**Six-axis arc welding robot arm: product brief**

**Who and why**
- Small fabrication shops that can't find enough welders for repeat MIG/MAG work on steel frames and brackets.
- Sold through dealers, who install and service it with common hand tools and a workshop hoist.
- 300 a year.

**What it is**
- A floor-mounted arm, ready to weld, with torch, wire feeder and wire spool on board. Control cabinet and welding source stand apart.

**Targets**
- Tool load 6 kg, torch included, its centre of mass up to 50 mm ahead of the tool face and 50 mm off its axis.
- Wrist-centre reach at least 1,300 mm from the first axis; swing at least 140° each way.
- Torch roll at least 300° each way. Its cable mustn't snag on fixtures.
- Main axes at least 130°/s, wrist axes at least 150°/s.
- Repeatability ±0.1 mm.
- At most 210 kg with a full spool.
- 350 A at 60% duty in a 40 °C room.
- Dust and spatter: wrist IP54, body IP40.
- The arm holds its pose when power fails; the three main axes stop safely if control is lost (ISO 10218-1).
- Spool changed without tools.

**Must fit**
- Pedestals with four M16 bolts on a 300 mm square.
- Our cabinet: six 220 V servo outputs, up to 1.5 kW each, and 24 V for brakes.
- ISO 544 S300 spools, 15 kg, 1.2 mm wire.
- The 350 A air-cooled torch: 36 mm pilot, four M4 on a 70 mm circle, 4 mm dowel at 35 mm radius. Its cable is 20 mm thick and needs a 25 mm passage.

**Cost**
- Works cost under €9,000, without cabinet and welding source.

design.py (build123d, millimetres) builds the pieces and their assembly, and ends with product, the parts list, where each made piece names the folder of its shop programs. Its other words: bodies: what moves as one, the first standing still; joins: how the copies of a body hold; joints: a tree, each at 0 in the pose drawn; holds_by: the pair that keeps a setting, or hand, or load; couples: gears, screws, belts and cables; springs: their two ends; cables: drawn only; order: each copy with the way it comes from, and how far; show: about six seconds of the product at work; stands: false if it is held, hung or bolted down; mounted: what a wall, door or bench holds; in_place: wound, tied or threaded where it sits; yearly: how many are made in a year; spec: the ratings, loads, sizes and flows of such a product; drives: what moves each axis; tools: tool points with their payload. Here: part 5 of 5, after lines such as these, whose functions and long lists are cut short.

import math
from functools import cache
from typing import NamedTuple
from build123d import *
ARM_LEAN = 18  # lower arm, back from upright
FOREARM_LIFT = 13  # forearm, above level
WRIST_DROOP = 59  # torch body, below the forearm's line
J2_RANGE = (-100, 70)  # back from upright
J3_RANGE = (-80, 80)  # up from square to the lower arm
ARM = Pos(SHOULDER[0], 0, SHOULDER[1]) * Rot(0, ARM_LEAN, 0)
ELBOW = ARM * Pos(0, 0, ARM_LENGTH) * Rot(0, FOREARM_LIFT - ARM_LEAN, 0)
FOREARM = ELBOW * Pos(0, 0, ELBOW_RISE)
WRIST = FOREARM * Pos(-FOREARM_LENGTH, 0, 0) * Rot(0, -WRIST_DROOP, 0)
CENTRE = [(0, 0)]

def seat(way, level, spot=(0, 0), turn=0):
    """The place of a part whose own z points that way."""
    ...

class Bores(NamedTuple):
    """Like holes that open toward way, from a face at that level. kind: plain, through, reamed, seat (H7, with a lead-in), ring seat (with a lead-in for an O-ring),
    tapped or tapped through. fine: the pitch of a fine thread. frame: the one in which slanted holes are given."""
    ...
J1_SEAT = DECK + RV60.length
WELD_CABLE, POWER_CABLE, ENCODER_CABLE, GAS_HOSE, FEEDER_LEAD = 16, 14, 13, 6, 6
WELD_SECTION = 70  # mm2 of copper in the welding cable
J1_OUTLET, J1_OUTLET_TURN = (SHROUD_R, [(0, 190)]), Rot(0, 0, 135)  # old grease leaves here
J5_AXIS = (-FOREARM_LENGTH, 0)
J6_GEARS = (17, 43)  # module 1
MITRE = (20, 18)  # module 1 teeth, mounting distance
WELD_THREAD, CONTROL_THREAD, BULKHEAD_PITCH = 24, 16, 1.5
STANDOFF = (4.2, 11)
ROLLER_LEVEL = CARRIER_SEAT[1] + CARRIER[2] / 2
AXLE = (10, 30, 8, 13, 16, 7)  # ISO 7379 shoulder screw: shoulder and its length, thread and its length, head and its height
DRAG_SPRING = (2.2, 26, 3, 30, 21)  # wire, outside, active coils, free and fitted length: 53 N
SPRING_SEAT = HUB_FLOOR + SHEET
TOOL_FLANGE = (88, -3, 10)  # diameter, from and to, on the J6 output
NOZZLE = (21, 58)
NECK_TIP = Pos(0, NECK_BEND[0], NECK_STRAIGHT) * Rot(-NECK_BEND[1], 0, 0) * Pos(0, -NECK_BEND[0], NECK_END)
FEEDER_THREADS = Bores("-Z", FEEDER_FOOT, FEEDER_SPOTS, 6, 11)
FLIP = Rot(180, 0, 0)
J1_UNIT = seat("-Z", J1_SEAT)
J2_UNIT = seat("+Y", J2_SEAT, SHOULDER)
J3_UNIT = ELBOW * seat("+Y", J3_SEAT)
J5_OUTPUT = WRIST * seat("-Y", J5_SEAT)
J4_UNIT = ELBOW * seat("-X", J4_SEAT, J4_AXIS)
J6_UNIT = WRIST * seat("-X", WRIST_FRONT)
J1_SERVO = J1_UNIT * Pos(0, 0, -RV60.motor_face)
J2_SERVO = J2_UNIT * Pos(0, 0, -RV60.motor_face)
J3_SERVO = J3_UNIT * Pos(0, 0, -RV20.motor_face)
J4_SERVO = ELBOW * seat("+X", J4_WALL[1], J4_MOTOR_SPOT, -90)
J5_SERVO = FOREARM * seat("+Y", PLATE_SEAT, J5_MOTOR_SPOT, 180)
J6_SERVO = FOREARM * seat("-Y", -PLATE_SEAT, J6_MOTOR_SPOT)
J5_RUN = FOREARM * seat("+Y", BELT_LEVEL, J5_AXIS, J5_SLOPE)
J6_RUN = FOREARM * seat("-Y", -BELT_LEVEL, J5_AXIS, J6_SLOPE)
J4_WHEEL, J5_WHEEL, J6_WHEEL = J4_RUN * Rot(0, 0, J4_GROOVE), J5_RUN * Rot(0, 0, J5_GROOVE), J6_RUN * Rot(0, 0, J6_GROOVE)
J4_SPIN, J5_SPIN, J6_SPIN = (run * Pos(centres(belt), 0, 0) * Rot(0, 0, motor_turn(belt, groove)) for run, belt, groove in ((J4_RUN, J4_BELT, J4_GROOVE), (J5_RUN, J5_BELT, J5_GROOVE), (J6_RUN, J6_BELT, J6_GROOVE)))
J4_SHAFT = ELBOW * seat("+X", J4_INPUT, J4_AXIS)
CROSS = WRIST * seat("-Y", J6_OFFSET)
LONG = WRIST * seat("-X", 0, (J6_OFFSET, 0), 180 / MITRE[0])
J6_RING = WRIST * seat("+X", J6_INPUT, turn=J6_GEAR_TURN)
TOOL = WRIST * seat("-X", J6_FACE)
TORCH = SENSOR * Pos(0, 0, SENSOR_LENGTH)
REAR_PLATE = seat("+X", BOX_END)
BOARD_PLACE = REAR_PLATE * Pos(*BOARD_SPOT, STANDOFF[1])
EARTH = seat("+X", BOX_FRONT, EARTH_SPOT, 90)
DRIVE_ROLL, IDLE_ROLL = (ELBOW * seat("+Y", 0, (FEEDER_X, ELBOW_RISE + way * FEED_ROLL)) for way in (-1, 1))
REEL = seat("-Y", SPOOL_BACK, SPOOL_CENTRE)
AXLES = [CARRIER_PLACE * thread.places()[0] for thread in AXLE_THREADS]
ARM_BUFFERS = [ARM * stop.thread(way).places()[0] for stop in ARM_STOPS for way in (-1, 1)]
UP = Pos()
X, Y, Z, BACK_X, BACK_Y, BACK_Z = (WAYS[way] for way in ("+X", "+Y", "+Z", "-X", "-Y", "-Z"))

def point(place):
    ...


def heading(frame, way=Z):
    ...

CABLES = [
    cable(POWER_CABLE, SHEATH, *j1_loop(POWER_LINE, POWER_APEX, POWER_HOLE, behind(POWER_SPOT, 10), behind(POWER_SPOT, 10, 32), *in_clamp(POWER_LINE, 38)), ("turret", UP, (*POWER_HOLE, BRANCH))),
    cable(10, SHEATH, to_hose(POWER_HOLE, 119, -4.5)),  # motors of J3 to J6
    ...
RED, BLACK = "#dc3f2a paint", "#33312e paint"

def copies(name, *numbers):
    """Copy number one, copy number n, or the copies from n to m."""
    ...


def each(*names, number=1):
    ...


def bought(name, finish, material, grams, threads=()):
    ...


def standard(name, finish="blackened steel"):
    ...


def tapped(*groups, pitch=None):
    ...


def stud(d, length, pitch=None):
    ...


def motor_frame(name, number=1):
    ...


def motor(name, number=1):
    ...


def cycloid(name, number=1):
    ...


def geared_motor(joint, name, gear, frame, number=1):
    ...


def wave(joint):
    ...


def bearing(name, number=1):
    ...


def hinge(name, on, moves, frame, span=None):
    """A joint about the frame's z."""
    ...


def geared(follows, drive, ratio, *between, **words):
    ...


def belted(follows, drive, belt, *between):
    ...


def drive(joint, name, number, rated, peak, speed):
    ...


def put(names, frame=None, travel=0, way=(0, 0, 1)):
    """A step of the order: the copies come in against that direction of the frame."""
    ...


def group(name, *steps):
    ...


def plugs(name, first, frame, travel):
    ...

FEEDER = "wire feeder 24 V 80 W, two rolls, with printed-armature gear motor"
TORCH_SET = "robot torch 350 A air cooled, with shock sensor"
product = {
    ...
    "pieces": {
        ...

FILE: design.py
        "Torch cable grommet": bought("cable grommet 26.5 for a 33 hole, 3 mm panel", "black rubber", "rubber", 5),
        "Harness bush": bought(f"flanged multiple sleeve grommet {POWER_CABLE} and {WELD_CABLE} for a 40 hole, 32 long", "black rubber", "rubber", 13),
        "Signal bush": bought("flanged multiple sleeve grommet 13 and 2 x 6 for a 30 hole, 32 long", "black rubber", "rubber", 10),
        "J4 tube bush": bought("bell-mouthed cable guard bush for 38.1 tube, push-on", "black plastic", "PA6", 4),
        "Torch tube bush": bought("bell-mouthed cable guard bush for 26.9 tube, push-on", "black plastic", "PA6", 3),
        "Blanking plug": bought("ribbed blanking plug for an 8 hole", "black rubber", "TPE", 0.6),
        "Forearm grommet": bought("multiple cable grommet 4 x 4 for a 24 hole, 6 mm wall, slit", "black rubber", "rubber", 7),
        "Vent plug": bought("snap-in membrane vent for a 4 hole", "light grey plastic", "TPE", 0.1),
        "Elbow grommet": bought("multiple cable grommet 8, 7 and 2 x 5 for a 24 hole, 8 mm wall, slit", "black rubber", "rubber", 7),
        "Feeder bush": bought("insulating shoulder bush M6, 9 x 5", "black plastic", "PA6-GF30", 0.5),
        "Sensor bush": bought("insulating shoulder bush M4, 6 x 8", "black plastic", "PA6-GF30", 0.3),
        "Output washer": bought("hardened washer ISO 7092, 15 x 24 x 2.5", "blackened steel", "steel", 5.4),
        "J3 washer": standard("ISO7089 M10"),
        "Bearing washer": standard("ISO7089 M4"),
        "Drag nut": standard("ISO7040 M16", "zinc steel"),
        "Drag nut washer": standard("ISO7089 M16", "zinc steel"),
        "Spindle washer": bought("hardened clamping washer DIN 6340, 10.5 x 28 x 4", "blackened steel", "steel", 16),
        "Torch dowel": bought("zirconia dowel pin 4 m6 x 16, insulating", "white plastic", "ceramic", 1.2),
        "Large dowel": bought("hardened diamond locating pin 10 m6 x 20, straight shank", "steel", "steel", 10.1),
        "J3 dowel": bought("hardened diamond locating pin 8 m6 x 20, straight shank", "steel", "steel", 6.3),
        **{name: standard(f"ISO2338 {size}", "steel") for name, size in {"Small dowel": "4x12", "Drive pin": "8x16"}.items()},
        "Earth lug": bought("ring terminal M5 for 4 mm2", "tin", "copper", 2),
        "Earth lock washer": bought("serrated lock washer DIN 6798 A 5.3", "zinc steel", "steel", 0.4),
        "Cable clamp": bought(f"nylon saddle clamp for {WELD_CABLE} mm cable", "white plastic", "PA6", 4),
        "Power socket": bought("modular bulkhead connector EN 175301-801, size 16B, 500 V: 6 contacts 40 A, 12 of 16 A, 12 of 10 A, earth 6 mm2", "aluminium", "aluminium", 290),
        "Encoder socket": bought("MIL-DTL-5015 box receptacle MS3102, shell 28, 37 signal contacts 250 V 13 A", "aluminium", "aluminium", 75),
        "Welding socket": bought(f"insulated panel plug for {WELD_SECTION} mm2 welding cable, 13 mm pin, 400 A at 60%", "black plastic", "brass", 110, stud(WELD_THREAD, 16, BULKHEAD_PITCH)),
        "Welding socket nut": bought("lock nut M24 x 1.5", "black plastic", "PA6", 2, tapped(Bores("+Z", 6, CENTRE, WELD_THREAD, 6), pitch=BULKHEAD_PITCH)),
        "Feeder socket": bought("panel plug, 6 contacts 60 V 7 A, for feeder motor and shock sensor", "black plastic", "PA6", 12, stud(CONTROL_THREAD, 14, BULKHEAD_PITCH)),
        "Feeder socket nut": bought("lock nut M16 x 1.5", "black plastic", "PA6", 1, tapped(Bores("+Z", 4, CENTRE, CONTROL_THREAD, 4), pitch=BULKHEAD_PITCH)),
        "Wrist socket": bought("keyed flange socket, 24 contacts 250 V 5 A, for the motors and encoders of J5 and J6", "black plastic", "PA6", 16),
        "Wrist plug": bought("keyed plug, 24 contacts 250 V 5 A, with crimp contacts that draw out", "black plastic", "PA6", 12),
        "Large plug": bought("keyed angle plug M23 for 130 frame servo motor, 630 V 30 A", "black plastic", "PA6", 55),
        "Medium plug": bought("keyed angle plug M17 for 60 and 80 frame servo motor, 630 V 20 A", "black plastic", "PA6", 10),
        "Small plug": bought("keyed angle plug for 40 frame servo motor, 250 V 5 A", "black plastic", "PA6", 3),
        "Wire feeder": bought(FEEDER, "aluminium", "aluminium", 3100, tapped(FEEDER_THREADS)),
        "Drive roll": bought(FEEDER, "steel", "steel", 65),
        "Idle roll": bought(FEEDER, "steel", "steel", 65),
        "Shock sensor": bought(TORCH_SET, BLACK, "aluminium", 750),
        "Swan neck": bought(TORCH_SET, "chrome", "brass", 330),
        "Contact tip": bought(TORCH_SET, "copper", "copper", 12),
        "Gas nozzle": bought(TORCH_SET, "chrome", "copper", 55),
        "Wire spool": bought("spool of 1.2 mm welding wire, 50.5 mm bore, 15 kg", "black plastic", "steel", 15700),
        "Spool knob": bought("lobed knob 44 with M8 x 20 stud", "black plastic", "PA6", 32, stud(8, 20)),
        "Conduit fitting": bought("wire conduit coupling M10", "blackened steel", "brass", 20, stud(10, 20)),
        "Standoff": standard(f"STANDOFF M3x{STANDOFF[1]}", "zinc steel"),
        **{name: standard(f"ISO7380 {size}") for name, size in {
            "Connector plate screw": "M5x12", "Socket screw": "M4x8", "Encoder socket screw": "M3x8", "Board screw": "M3x8", "Lid screw": "M5x12", "Hatch screw": "M4x10", "Clamp screw": "M5x12",
            "Holder screw": "M5x25", "Tray screw": "M5x8", "J6 tube screw": "M3x8",
            "Elbow cover screw": "M4x10", "Wrist socket screw": "M3x8", "Wrist plate screw": "M4x12", "Bearing screw": "M4x8", "Forearm cover screw": "M4x10"}.items()},
        **{name: standard(f"ISO4026 {size}") for name, size in {"Pulley set screw": "M4x6", "Mitre set screw": "M3x4"}.items()},
        **{name: standard(f"ISO4762 {size}") for name, size in {
            "Earth stud": "M5x10", "Battery cover screw": "M3x30", "Stop screw": "M10x30", "Large case screw": "M8x40", "Large output bolt": "M14x35", "Input gear screw": "M6x30", "Large motor screw": "M8x25", "J2 flange screw": "M8x20",
            "Junction box screw": "M6x22", "Spool bracket screw": "M10x25", "Spindle screw": "M10x25", "Harness clamp screw": "M6x25", "Guide screw": "M8x25",
            "J3 case screw": "M6x30", "J3 output bolt": "M10x30", "J3 flange screw": "M6x16", "J3 motor screw": "M6x20",
            "J4 case screw": "M4x16", "J4 input screw": "M3x10", "J4 plate screw": "M5x20", "Tension screw": "M4x16", "J4 motor screw": "M5x16", "J4 output screw": "M4x20",
            "Feeder bracket screw": "M8x16", "Feeder screw": "M6x16", "Wrist motor screw": "M4x10", "J5 case screw": "M3x12", "J5 output screw": "M4x12",
            "Trunnion screw": "M3x20", "J6 case screw": "M3x20", "Tool flange screw": "M4x12", "Sensor screw": "M4x20"}.items()},
    },
    "bodies": {
        "base": ["Base-1"],
        "turret": [
            *each("Turret", "Drum seal", "J2 motor flange", "J2 shaft seal", "Junction box", "Harness bush", "Signal bush", "Outlet grommet", "Junction hatch", "Lid gasket", "Junction lid", "Hose gland", "Gland nut", "Lead grommet", "Supply grommet", "Drain plug"),
            *each("Spool bracket", "Spool tray", "Spool cover", "Spool spindle", "Spindle washer", "Spindle screw", "Drag disc", "Drag washer", "Drag spring", "Drag nut washer", "Drag nut", "Spool knob", "Wire guide", "Conduit fitting"),
            *copies("Large reducer case", 1, 2), *copies("Large O-ring", 1, 2), *copies("Large case screw", 1, 24), *motor_frame("Large motor", 1), *motor_frame("Large motor", 2),
            *copies("Large plug", 1, 4), *copies("Large motor screw", 1, 8), *copies("J2 flange screw", 1, 6), *copies("Junction box screw", 1, 3), *copies("Lid screw", 1, 8), *copies("Hatch screw", 1, 4),
            *copies("Spool bracket screw", 1, 2), *copies("Tray screw", 1, 2), *copies("Guide screw", 1, 2), "Cable clamp-3", *copies("Clamp screw", 1, 2)],
        "loop carrier": ["Loop carrier-1", *copies("Roller axle", 1, len(AXLES))],
        **{f"loop roller {k}": [f"Loop roller-{k}"] for k, _ in enumerate(AXLES, 1)},
        "J1 rotor": each("Large motor rotor", "Large reducer input gear", "Input gear screw"),
        "J2 rotor": each("Large motor rotor", "Large reducer input gear", "Input gear screw", number=2),
        "spool": each("Wire spool", "Spool hub", "Drive pin", "Spool retainer"),
        "lower arm": [
            "Lower arm-1", "Large reducer output-2", "J3 reducer output-1", *copies("Large output bolt", 7, 12), *copies("Output washer", 1, 6), *copies("J3 output bolt", 1, 6),
            "Large dowel-2", "J3 dowel-1", *copies("J3 washer", 1, 6), *copies("Drain plug", 2, 3), *copies("Grease nipple", 1, 2), *copies("Cable clamp", 1, 2),
            *copies("Hose holder", 1, 2), *copies("Holder screw", 1, 4), *copies("Arm buffer", 1, 4)],
        "elbow": [
            *each("Elbow", "Elbow grommet", "J3 reducer case", "J3 O-ring", "J3 motor flange", "J3 shaft seal", "J4 reducer case", "Thin bearing outer ring", "J4 belt", "J4 motor plate", "Access plug", "Rear cover", "Torch cable grommet", "Side cover", "Eye bolt"),
            *each("Feeder bracket", "Feeder insulator", "Wire feeder", "Wrist socket", "Wrist plug"), *copies("Wrist socket screw", 1, 2), *each("Hose gland", "Gland nut", number=2),
            "Torch tube-1", *copies("Torch tube bush", 1, 2), *motor_frame("J3 motor"), *motor_frame("J4 motor"), *copies("Medium plug", 1, 4),
            *copies("J3 case screw", 1, 12), *copies("J3 flange screw", 1, 6), *copies("J3 motor screw", 1, 4), *copies("J4 case screw", 1, 12), *copies("J4 plate screw", 1, 4), *copies("Tension screw", 1, 2),
            *copies("J4 motor screw", 1, 4), *copies("Elbow cover screw", 1, 11), *copies("Feeder bracket screw", 1, 4), *copies("Feeder bush", 1, 4), *copies("Feeder screw", 1, 4)],
        "J3 rotor": [*each("J3 motor rotor", "J3 reducer input gear"), "Input gear screw-3"],
        "J4 rotor": [*each("J4 motor rotor", "J4 motor pulley"), "Pulley set screw-5"],
        "J4 input": [*each("J4 wave generator", "J4 input shaft", "Thin bearing inner ring", "J4 key", "J4 driven pulley"), *copies("J4 input screw", 1, 6), "Pulley set screw-6"],
        "drive roll": ["Drive roll-1"],
        "idle roll": ["Idle roll-1"],
        "forearm": [
            *each("Forearm", "J4 reducer output", "Small dowel", "J4 guard tube", "J5 belt", "J6 belt", "Right cover", "Left cover", "J5 reducer case"), "Thin bearing outer ring-2", *motor_frame("Wrist motor", 1), *motor_frame("Wrist motor", 2),
            *copies("J4 output screw", 1, 12), *copies("Wrist motor plate", 1, 2), *copies("Wrist plate screw", 1, 8), *copies("Small plug", 1, 4), *copies("Wrist motor screw", 1, 4),
            *copies("Forearm cover screw", 1, 14), *copies("J5 case screw", 1, 8), *each("J4 tube bush", "Lead guide", "Forearm grommet"), *copies("Blanking plug", 1, 4), *copies("Vent plug", 1, 2)],
        "J5 rotor": each("Wrist motor rotor", "Wrist pulley", "Pulley set screw"),
        "J5 input": ["J5 wave generator-1", *each("Wrist pulley", "Pulley set screw", number=2)],
        "J6 rotor": ["Wrist motor rotor-2", "J6 motor pulley-1", "Pulley set screw-4"],
        "wrist": [
            *each("Wrist", "J5 reducer output", "Clamp disc", "Sealing cap", "Trunnion", "J6 guard tube", "J6 reducer case", "Cross bearing outer ring", "Pinion bearing outer ring", "Locating bearing outer ring"),
            "Thin bearing inner ring-2", "Small dowel-2", *copies("J5 output screw", 1, 6), *copies("Trunnion screw", 1, 4), *copies("Bearing washer", 1, 2), *copies("Bearing screw", 1, 2),
            *copies("Grease plug", 1, 2), *copies("J6 tube screw", 1, 3), *copies("J6 case screw", 1, 8)],
        "cross shaft": [*each("Cross shaft", "Mitre gear", "Mitre shim", "Mitre set screw", "Cross bearing inner ring"), *each("Wrist pulley", "Pulley set screw", number=3)],
        "pinion shaft": [*each("Pinion shaft", "Bearing spacer", "Pinion bearing inner ring", "Locating bearing inner ring"), *each("Mitre gear", "Mitre shim", "Mitre set screw", number=2)],
        "J6 input": each("J6 gear", "J6 wave generator"),
        "tool": [
            *each("J6 reducer output", "Tool flange", "J6 shaft seal", "Torch dowel", "Torch insulator", "Shock sensor", "Swan neck", "Contact tip", "Gas nozzle"),
            "Small dowel-3", *copies("Tool flange screw", 1, 6), *copies("Sensor bush", 1, 4), *copies("Sensor screw", 1, 4)],
    },
    # The liquid sealant under the hatch and between the faces round each grease room, and the threadlocker on every screw of a drive, aren't drawn
    "joins": [
        *[[name, "Connector plate-1", "press"] for name in copies("Standoff", 1, 4)],
        ["J2 shaft seal-1", "J2 motor flange-1", "press"],
        ["J3 shaft seal-1", "J3 motor flange-1", "press"],
        ["Sealing cap-1", "Wrist-1", "press"],
        ["J6 shaft seal-1", "Tool flange-1", "press"],
        ["J6 gear-1", "J6 wave generator-1", "press"],
        *[[name, "Turret-1", "press"] for name in each("Harness bush", "Signal bush")],
        ["Thin bearing inner ring-1", "J4 input shaft-1", "press"],
        ["Thin bearing inner ring-2", "Trunnion-1", "press"],
        ["Cross bearing outer ring-1", "Trunnion-1", "press"],
        ["Cross bearing inner ring-1", "Cross shaft-1", "press"],
        *[[name, "Pinion shaft-1", "press"] for name in each("Pinion bearing inner ring", "Locating bearing inner ring")],
        *[[f"Large dowel-{k}", f"Large reducer output-{k}", "press"] for k in (1, 2)],
        ["J3 dowel-1", "J3 reducer output-1", "press"],
        *[[f"Small dowel-{k}", f"J{3 + k} reducer output-1", "press"] for k in (1, 2, 3)],
        ["Torch dowel-1", "Tool flange-1", "press"],
        ["Drive pin-1", "Spool hub-1", "press"],
        ["J4 tube bush-1", "J4 guard tube-1", "press"],
        *[[name, "Torch tube-1", "press"] for name in ("Torch cable grommet-1", *copies("Torch tube bush", 1, 2))],
        ["Drum seal-1", "Turret-1", "glue"],
        ["J4 guard tube-1", "Forearm-1", "glue"],
        ["Lead guide-1", "J4 guard tube-1", "glue"],
        *[[name, "Forearm-1", "press"] for name in copies("Blanking plug", 1, 4)],
        ["Forearm grommet-1", "Forearm-1", "snap"],
        *[[name, "Junction lid-1", "snap"] for name in each("Lead grommet", "Supply grommet")],
        ["Battery grommet-1", "Connector plate-1", "snap"],
        ["Outlet grommet-1", "Junction box-1", "snap"],
        ["Elbow grommet-1", "Elbow-1", "snap"],
        ["Torch cable grommet-1", "Rear cover-1", "snap"],
        *[[name, "Right cover-1", "snap"] for name in copies("Vent plug", 1, 2)],
        # each plug is pushed onto its key and locked by a screw ring
        ["Wrist plug-1", "Wrist socket-1", "press"],
        *[[f"{size} plug-{first + k}", f"{name} {part}-{number}", "press"] for size, first, name, number in (
            ("Large", 1, "Large motor", 1), ("Large", 3, "Large motor", 2), ("Medium", 1, "J3 motor", 1), ("Medium", 3, "J4 motor", 1), ("Small", 1, "Wrist motor", 1), ("Small", 3, "Wrist motor", 2),
        ) for k, part in enumerate(("brake", "encoder"))],
    ],
    "joints": [
        hinge("J1", "base", "turret", Pos(0, 0, J1_SEAT), (-165, 165)),
        hinge("J2", "turret", "lower arm", J2_UNIT, [limit - ARM_LEAN for limit in J2_RANGE]),
        hinge("J3", "lower arm", "elbow", J3_UNIT, [limit + ARM_LEAN - FOREARM_LIFT for limit in J3_RANGE]),
        hinge("J4", "elbow", "forearm", J4_UNIT, (-150, 150)),
        hinge("J5", "forearm", "wrist", FOREARM * seat("+Y", 0, J5_AXIS), (WRIST_DROOP - 110, WRIST_DROOP + 110)),
        hinge("J6", "wrist", "tool", J6_UNIT, (-360, 360)),
        hinge("J1 rotor", "turret", "J1 rotor", J1_SERVO * FLIP),
        hinge("J2 rotor", "turret", "J2 rotor", J2_SERVO),
        hinge("J3 rotor", "elbow", "J3 rotor", J3_SERVO),
        hinge("J4 input", "elbow", "J4 input", J4_UNIT),
        hinge("J4 rotor", "elbow", "J4 rotor", J4_SERVO * FLIP),
        hinge("J5 input", "forearm", "J5 input", J5_RUN),
        hinge("J5 rotor", "forearm", "J5 rotor", J5_SERVO),
        hinge("J6 input", "wrist", "J6 input", J6_UNIT),
        hinge("pinion shaft", "wrist", "pinion shaft", LONG * Pos(0, 0, MITRE[1])),
        hinge("cross shaft", "wrist", "cross shaft", CROSS * Pos(0, 0, MITRE[1])),
        hinge("J6 rotor", "forearm", "J6 rotor", J6_SERVO),
        hinge("wire feed", "elbow", "drive roll", DRIVE_ROLL),
        hinge("idle roll", "elbow", "idle roll", IDLE_ROLL),
        hinge("spool", "turret", "spool", REEL) | {"holds_by": ["Drag disc-1", "Spool hub-1"]},
        hinge("loop carrier", "base", "loop carrier", Pos(0, 0, ROLLER_LEVEL)),
        *[hinge(f"loop roller {k}", "loop carrier", f"loop roller {k}", frame * Pos(0, 0, AXLE[1] / 2)) for k, frame in enumerate(AXLES, 1)],
    ],
    "springs": [{"copy": "Drag spring-1", "from": ["turret", point(REEL * Pos(0, 0, SPRING_SEAT))], "to": ["turret", point(REEL * Pos(0, 0, SPRING_SEAT + DRAG_SPRING[4]))]}],
    "couples": [
        geared("J1 rotor", "J1", -121, "Large reducer input gear-1", "Large reducer output-1", unit=True),
        geared("J2 rotor", "J2", 121, "Large reducer input gear-2", "Large reducer output-2", unit=True),
        geared("J3 rotor", "J3", -81, "J3 reducer input gear-1", "J3 reducer output-1", unit=True),
        geared("J4 input", "J4", -50, "J4 wave generator-1", "J4 reducer output-1", unit=True),
        belted("J4 rotor", "J4 input", "J4 belt-1", "J4 motor pulley-1", "J4 driven pulley-1"),
        geared("J5 input", "J5", -80, "J5 wave generator-1", "J5 reducer output-1", unit=True),
        belted("J5 rotor", "J5 input", "J5 belt-1", "Wrist pulley-1", "Wrist pulley-2"),
        geared("J6 input", "J6", -30, "J6 wave generator-1", "J6 reducer output-1", unit=True),
        geared("pinion shaft", "J6 input", -J6_GEARS[1] / J6_GEARS[0], "Pinion shaft-1", "J6 gear-1"),
        geared("cross shaft", "pinion shaft", -1, "Mitre gear-1", "Mitre gear-2"),
        belted("J6 rotor", "cross shaft", "J6 belt-1", "J6 motor pulley-1", "Wrist pulley-3"),
        {"follows": "idle roll", "drive": "wire feed", "between": ["Idle roll-1", "Drive roll-1"], "friction": True},
        {"follows": "loop carrier", "drive": "J1", "ratio": 0.5, "cable": True},
    ],
    # Rated: the motor's torque x ratio x efficiency (0.8 cycloidal, 0.7 strain wave, 0.6 with the J6 gears), or the reducer's rating where that is less (J4)
    "drives": [
        drive("J1", "Large motor", 1, 580, 1500, 163),
        drive("J2", "Large motor", 2, 580, 1500, 149),
        drive("J3", "J3 motor", 1, 155, 412, 223),
        drive("J4", "J4 motor", 1, 39, 98, 169),
        drive("J5", "Wrist motor", 1, 18, 43, 270),
        drive("J6", "Wrist motor", 2, 10, 25, 398) | {"with": "J5"},
        {"joint": "wire feed", "by": ["Wire feeder-1", "Drive roll-1"], "rated": 2.5, "peak": 5, "speed": 1150},
    ],
    "tools": [{"on": "Tool flange-1", "at": point(TOOL * Pos(0, 0, TOOL_FLANGE[2])), "payload_kg": 6}],
    # Supply, all from the cabinet and the welding source outside the robot, through the connector plate:
    #   motors: 220 V three-phase from six servo drivers, peak 25 A (J1, J2), 14 A (J3), 8 A (J4), 3 A (J5, J6), at the power socket; one lead to each motor
    #     one bundle as far as the junction box; J1 and J2: 7 x 1.5 + 4 x 0.5 mm2; J3 to J6: 4 x 1 + 3 x 0.75 + 6 x 0.5 + 8 x 0.34 mm2
    #   protective earth: the power socket's frame, which earths the plate; 4 mm2 from there to its own stud in the base, and one core of each motor lead
    #   brakes: 24 V, 3.5 A in all, from the cabinet's brake relays; two cores of each motor lead. The stop button drops the drivers' contactor and these relays
    #   encoders: 5 V, 1 A in all, and RS-485 from each driver; encoder cable, one lead to each encoder; 3.6 V back-up from the battery board
    #   welding current: 350 A at 60% duty, at the welding socket; 70 mm2 cable (7 cores of 10 mm2 round J1) to the feeder's terminal, then the torch cable
    #   shielding gas: gas coupling, 6 x 4 hose to the feeder, then the torch cable
    #   feeder motor 24 V 4 A and the shock sensor's 24 V stop contact: feeder socket, 2 x 0.75 + 2 x 0.25 mm2 to the feeder
    #   fuses, the drivers' overload trips and the gas valve are in the cabinet and the welding source, which are left out
    "cables": CABLES,
    "order": [
        put("Base-1"),
        *[put(name, EARTH, 170) for name in each("Earth lug", "Earth lock washer", "Earth stud")],
        put("Grease coupling-1", UP, 90, BACK_Z),
        *[{"put": [name], "path": [[0, 0, 20], [170, 0, 0]]} for name in each("Harness pad", "Harness clamp")],
        put(copies("Harness clamp screw", 1, 2), UP, 45, BACK_Z),
        group("loop carrier", put("Loop carrier-1"), *[put(f"{name}-{k}", frame, 60) for k, frame in enumerate(AXLES, 1) for name in ("Loop roller", "Roller axle")]),
        put("@loop carrier", UP, 120),  # with both loops laid round it
        put("Stop block-1", UP, 40),
        put(copies("Stop screw", 1, 2), UP, 70),
        put("Buffer-1", UP, 20, Y),
        put("Buffer-2", UP, 20, BACK_Y),
        group("J1 reducer", put(cycloid("Large reducer")), put("Large O-ring-1", UP, 90), put("Large dowel-1", J1_UNIT, 20)),
        group("turret", put("Turret-1"), put("Drum seal-1", UP, 20, BACK_Z), put(each("Harness bush", "Signal bush"), UP, 80), put("@J1 reducer", J1_UNIT, 120), put(copies("Large case screw", 1, 12), J1_UNIT, 60)),
        put("@turret", UP, 120),
        put(copies("Large output bolt", 1, 6), J1_UNIT, 120),
        put("Drain plug-1", J1_OUTLET_TURN, 200, X),
        geared_motor(1, "Large motor", "Large reducer", J1_SERVO),
        put("@J1 motor", UP, 330),
        put(copies("Large motor screw", 1, 4), UP, 220),
        plugs("Large plug", 1, J1_SERVO, 40),
        group("J2 reducer", put(cycloid("Large reducer", 2)), put("Large O-ring-2", J2_UNIT, 90, BACK_Z), put("Large dowel-2", J2_UNIT, 20)),
        put("@J2 reducer", J2_UNIT, 140),
        put(copies("Large case screw", 13, 24), J2_UNIT, 80),
        group("J2 flange", put("J2 motor flange-1"), put("J2 shaft seal-1", J2_SERVO, 20)),
        put("@J2 flange", J2_SERVO, 50, BACK_Z),
        put(copies("J2 flange screw", 1, 6), J2_SERVO, 40, BACK_Z),
        geared_motor(2, "Large motor", "Large reducer", J2_SERVO, 2),
        put("@J2 motor", J2_SERVO, 180, BACK_Z),
        put(copies("Large motor screw", 5, 8), J2_SERVO, 200, BACK_Z),
        plugs("Large plug", 3, J2_SERVO, 30),
        put("Junction box-1", UP, 330),
        put(copies("Junction box screw", 1, 3), UP, 120),
        put("Outlet grommet-1", UP, 30, Y),
        put("Lid gasket-1", UP, 240),
        group("lid", put("Junction lid-1"), put("Hose gland-1", UP, 15), put("Gland nut-1", UP, 15, BACK_Z), put(each("Lead grommet", "Supply grommet"), UP, 15)),
        put("@lid", UP, 240),
        put(copies("Lid screw", 1, 8), UP, 30),
        put("Junction hatch-1", UP, 20, Y),
        put(copies("Hatch screw", 1, 4), UP, 20, Y),
        group("lower arm", put("Lower arm-1"), *[put(f"Arm buffer-{k}", frame, 30) for k, frame in enumerate(ARM_BUFFERS, 1)]),
        put("@lower arm", ARM, 60, Y),
        put(copies("Output washer", 1, 6), ARM, 70, Y),
        put([*copies("Large output bolt", 7, 12), *copies("Drain plug", 2, 3), *copies("Grease nipple", 1, 2)], ARM, 90, Y),
        group("J3 reducer", put(cycloid("J3 reducer")), put("J3 O-ring-1", J3_UNIT, 70, BACK_Z), put("J3 dowel-1", J3_UNIT, 20)),
        group("J3 flange", put("J3 motor flange-1"), put("J3 shaft seal-1", J3_SERVO, 20)),
        geared_motor(3, "J3 motor", "J3 reducer", J3_SERVO),
        group(
            "J4 reducer",
            put(wave("J4")),
            put("Small dowel-1", J4_UNIT, 15),
            put("J4 input shaft-1", J4_SHAFT, 20),
            put(copies("J4 input screw", 1, 6), J4_SHAFT, 130),
            put(bearing("Thin bearing"), J4_SHAFT, 50),
            put("J4 key-1", J4_SHAFT, 20, Y),
        ),
        group("J4 motor", put(motor("J4 motor")), put("J4 motor pulley-1", J4_SERVO, 40), put("Pulley set screw-5", J4_SPIN, 20, X)),
        group(
            "elbow",
            put("Elbow-1"),
            put("Elbow grommet-1", ELBOW, 110, BACK_Y),
            put("@J3 reducer", J3_UNIT, 120),
            put(copies("J3 case screw", 1, 12), J3_UNIT, 70),
            put("@J3 flange", J3_SERVO, 50, BACK_Z),
            put(copies("J3 flange screw", 1, 6), J3_SERVO, 40, BACK_Z),
            put("@J3 motor", J3_SERVO, 130, BACK_Z),
            put(copies("J3 motor screw", 1, 4), J3_SERVO, 170, BACK_Z),
            plugs("Medium plug", 1, J3_SERVO, 20),
            put("@J4 reducer", J4_UNIT, 190),
            put(copies("J4 case screw", 1, 12), J4_UNIT, 40),
            put("J4 motor plate-1", J4_SHAFT, 80),
            put(copies("J4 plate screw", 1, 4), J4_SHAFT, 80),
            put("@J4 motor", J4_UNIT, 60),
            put(copies("J4 motor screw", 1, 4), J4_UNIT, 160),
            plugs("Medium plug", 3, J4_SERVO, 20),
            put("Wrist socket-1", J4_SHAFT, 90),
            put(copies("Wrist socket screw", 1, 2), J4_SHAFT, 80),
            put("J4 driven pulley-1", J4_SHAFT, 70),
            put("Pulley set screw-6", ELBOW, 70),
            put("Access plug-1", ELBOW, 20),
            {"put": ["J4 belt-1"], "in_place": "wound"},  # each belt is endless, and goes on together with a pulley before its motor is drawn tight
            put(copies("Tension screw", 1, 2), ELBOW, 30, BACK_Y),
            put("Eye bolt-1", ELBOW, 30),  # lifts elbow and forearm, 35 kg, not the robot
        ),
        put("@elbow", ARM, 60, BACK_Y),
        put(copies("J3 washer", 1, 6), ARM, 70, Y),
        put(copies("J3 output bolt", 1, 6), ARM, 90, Y),
        group("J6 reducer", put(wave("J6")), put("J6 gear-1", J6_RING, 20), put("Small dowel-3", J6_UNIT, 15)),
        group(
            "pinion shaft",
            put("Pinion shaft-1"),
            put(bearing("Locating bearing"), LONG, 70, BACK_Z),
            put("Bearing spacer-1", LONG, 70, BACK_Z),
            put(bearing("Pinion bearing"), LONG, 30, BACK_Z),
            put("Mitre shim-2", LONG, 20, BACK_Z),
            put("Mitre gear-2", LONG, 20, BACK_Z),
            put("Mitre set screw-2", LONG, 15, X),
        ),
        group(
            "cross shaft",
            put("Cross shaft-1"),
            put(bearing("Cross bearing"), CROSS, 30, BACK_Z),
            put("Mitre shim-1", CROSS, 20, BACK_Z),
            put("Mitre gear-1", CROSS, 20, BACK_Z),
            put("Mitre set screw-1", CROSS, 15, X),
        ),
        group("trunnion", put("Trunnion-1"), put(bearing("Thin bearing", 2), CROSS, 30, BACK_Z), put("@cross shaft", CROSS, 50, BACK_Z)),
        *[group(
            f"J{4 + k} motor",
            put(motor("Wrist motor", k)),
            put(f"Wrist motor plate-{k}", frame, 40),
            put(copies("Wrist motor screw", 2 * k - 1, 2 * k), frame, 110, BACK_Z),
            put(wheel, frame, 30),
            put(screw, spin, 30, X),
            plugs("Small plug", 2 * k - 1, frame, 15),
        ) for k, frame, spin, wheel, screw in ((1, J5_SERVO, J5_SPIN, "Wrist pulley-1", "Pulley set screw-1"), (2, J6_SERVO, J6_SPIN, "J6 motor pulley-1", "Pulley set screw-4"))],
        group("tool flange", put("Tool flange-1"), put("Torch dowel-1", TOOL, 15), put("J6 shaft seal-1", TOOL, 20, BACK_Z)),
        group("J5 reducer", put(wave("J5")), put("Small dowel-2", J5_OUTPUT, 15)),
        group(
            "wrist",
            put("Wrist-1"),
            put("J6 guard tube-1", J6_UNIT, 60),
            put(copies("J6 tube screw", 1, 3), J6_UNIT, 80),
            put(copies("Grease plug", 1, 2), WRIST, 20),
        ),
        group(
            "forearm",
            put("Forearm-1"),
            put(copies("Blanking plug", 1, 2), FOREARM, 25, Y),
            put(copies("Blanking plug", 3, 4), FOREARM, 25, BACK_Y),
            put("J4 guard tube-1", FOREARM, 30, X),
            put("Lead guide-1", FOREARM, 450, BACK_X),
        ),
        put("@forearm", J4_UNIT, 200),
        put(copies("J4 output screw", 1, 12), FOREARM, 460, BACK_X),  # with a long key, between the prongs
        put("Forearm grommet-1", FOREARM, 120, BACK_Z),
        put("J4 tube bush-1", J4_SHAFT, 40),
        put("Wrist plug-1", J4_SHAFT, 70),
        put("Torch tube-1", J4_SHAFT, 300),
        put("Torch tube bush-1", FOREARM, 400, BACK_X),
        put("@wrist", WRIST, 130, BACK_X),
        put("@J5 reducer", J5_RUN, 60),

        put(copies("J5 case screw", 1, 8), J5_RUN, 40),
        put("Clamp disc-1", CROSS, 110),
        put(copies("J5 output screw", 1, 6), CROSS, 110),
        put("Sealing cap-1", CROSS, 70),
        put("@pinion shaft", LONG, 110),
        put(copies("Bearing washer", 1, 2), LONG, 50),
        put(copies("Bearing screw", 1, 2), LONG, 50),
        put("@trunnion", CROSS, 70),
        put(copies("Trunnion screw", 1, 4), CROSS, 50),
        put("@J6 reducer", J6_UNIT, 50),
        put(copies("J6 case screw", 1, 8), J6_UNIT, 40),
        put("@tool flange", TOOL, 90),
        put(copies("Tool flange screw", 1, 6), TOOL, 20),
        put("@J5 motor", J5_SERVO, 130),
        put(copies("Wrist plate screw", 1, 4), J5_SERVO, 40),
        put("@J6 motor", J6_SERVO, 130),
        put(copies("Wrist plate screw", 5, 8), J6_SERVO, 40),
        put("Wrist pulley-2", J5_RUN, 30),
        put("Pulley set screw-2", J5_WHEEL, 30, X),
        put("Wrist pulley-3", J6_RUN, 30),
        put("Pulley set screw-3", J6_WHEEL, 30, X),
        {"put": ["J5 belt-1"], "in_place": "wound"},
        {"put": ["J6 belt-1"], "in_place": "wound"},
        put("Right cover-1", FOREARM, 40, Y),
        put(copies("Vent plug", 1, 2), FOREARM, 15, Y),
        put(copies("Forearm cover screw", 1, 7), FOREARM, 40, Y),
        put("Left cover-1", FOREARM, 40, BACK_Y),
        put(copies("Forearm cover screw", 8, 14), FOREARM, 40, BACK_Y),
        group("rear cover", put("Rear cover-1"), put("Torch cable grommet-1", ELBOW, 15, X)),
        put("@rear cover", ELBOW, 20, X),
        put(copies("Elbow cover screw", 1, 6), ELBOW, 20, X),
        put("Torch tube bush-2", ELBOW, 20, X),
        group("side cover", put("Side cover-1"), put("Hose gland-2", ELBOW, 15, Y), put("Gland nut-2", ELBOW, 15, BACK_Y)),
        put("@side cover", ELBOW, 20, Y),
        put(copies("Elbow cover screw", 7, 11), ELBOW, 20, Y),
        *[{"put": [f"Hose holder-{k}"], "path": [[90 * v for v in heading(ARM, way)], [0, 60, 0]]} for k, way in ((1, BACK_Z), (2, (-0.25, 0, 1)))],  # clipped on the hose, and drawn in with it
        put(copies("Cable clamp", 1, 3), UP, 30, Y),
        put([*copies("Holder screw", 1, 4), *copies("Clamp screw", 1, 2)], UP, 40, Y),
        group(
            "connector plate",
            put("Connector plate-1"),
            put([*copies("Standoff", 1, 4), "Gas coupling-1"], REAR_PLATE, 30, BACK_Z),
            put(each("Power socket", "Encoder socket", "Welding socket", "Feeder socket", "Bulkhead nipple", "Battery grommet"), REAR_PLATE, 30),
            put([*copies("Socket screw", 1, 4), *copies("Encoder socket screw", 1, 4)], REAR_PLATE, 40),
            put(each("Welding socket nut", "Feeder socket nut"), REAR_PLATE, 30, BACK_Z),
            put("Battery board-1", BOARD_PLACE, 30),
            put(copies("Board screw", 1, 2), BOARD_PLACE, 30),
        ),
        put("@connector plate", REAR_PLATE, 50),
        put(copies("Connector plate screw", 1, 6), REAR_PLATE, 20),
        put("Battery cover-1", REAR_PLATE, 40),
        put(copies("Battery cover screw", 1, 2), REAR_PLATE, 40),
        put("Feeder bracket-1", ELBOW, 40),
        put(copies("Feeder bracket screw", 1, 4), ELBOW, 40),
        put("Feeder insulator-1", ELBOW, 20),
        put(each("Wire feeder", "Drive roll", "Idle roll"), ELBOW, 40),
        put(copies("Feeder bush", 1, 4), ELBOW, 200, BACK_Z),
        put(copies("Feeder screw", 1, 4), ELBOW, 200, BACK_Z),
        group("spool hub", put("Spool hub-1"), put("Drive pin-1", REEL, 20)),
        group(
            "spool holder",
            put("Spool bracket-1"),
            put("Wire guide-1", REEL, 20),
            put(copies("Guide screw", 1, 2), REEL, 40, BACK_Z),
            put("Conduit fitting-1", UP, 45, X),
            put("Spool tray-1", REEL, 80),
            put(copies("Tray screw", 1, 2), REEL, 80),
            put("Spool spindle-1", REEL, 80),
            put("Spindle washer-1", REEL, 20, BACK_Z),
            put("Spindle screw-1", REEL, 40, BACK_Z),
            put("Drag disc-1", REEL, 130),
            put("@spool hub", REEL, 130),
            *[put(name, REEL, 70) for name in each("Drag washer", "Drag spring", "Drag nut washer", "Drag nut")],
        ),
        put("@spool holder", REEL, 40),
        put(copies("Spool bracket screw", 1, 2), REEL, 40),
        put("Wire spool-1", REEL, 130),
        put("Spool retainer-1", REEL, 60),
        put("Spool cover-1", REEL, 80),
        put("Spool knob-1", REEL, 40),
        put("Torch insulator-1", TOOL, 15),
        put(each("Shock sensor", "Swan neck", "Contact tip", "Gas nozzle"), TOOL, 20),
        put(copies("Sensor bush", 1, 4), TOOL, 100),
        put(copies("Sensor screw", 1, 4), TOOL, 100),
    ],
    "show": [
        {"move": {"J1": -40, "J2": -38, "J3": 8, "J4": 25, "J5": -8, "J6": 60}, "seconds": 1.5},  # to the start of the seam
        {"move": {"J1": 0, "J2": -30, "J3": -2, "J4": 0, "J5": 0, "J6": 0, "wire feed": -720, "spool": -95}, "seconds": 1.5, "steady": True},  # weld
        {"move": {"J1": 40, "J2": -38, "J3": 8, "J4": -25, "J5": -8, "J6": -60, "wire feed": -1440, "spool": -190}, "seconds": 1.5, "steady": True},
        {"move": {"J1": 60, "J2": 10, "J3": 15, "J4": 70, "J5": 105, "J6": 180}, "seconds": 1.2},  # lift the torch clear
        {"move": {"J1": 0, "J2": 0, "J3": 0, "J4": 0, "J5": 0, "J6": 0}, "seconds": 1.3},
    ],
    "stands": False,
    "mounted": ["Base-1"],
    "spec": {"grams": 188000, "flows": [{"of": "shielding gas", "bar": 0.5, "in": point(TORCH * Pos(0, 0, -13)), "out": point(TORCH * NECK_TIP * Pos(5.5, 0, NOZZLE[1] - 2)), "bore": 2}]},
}
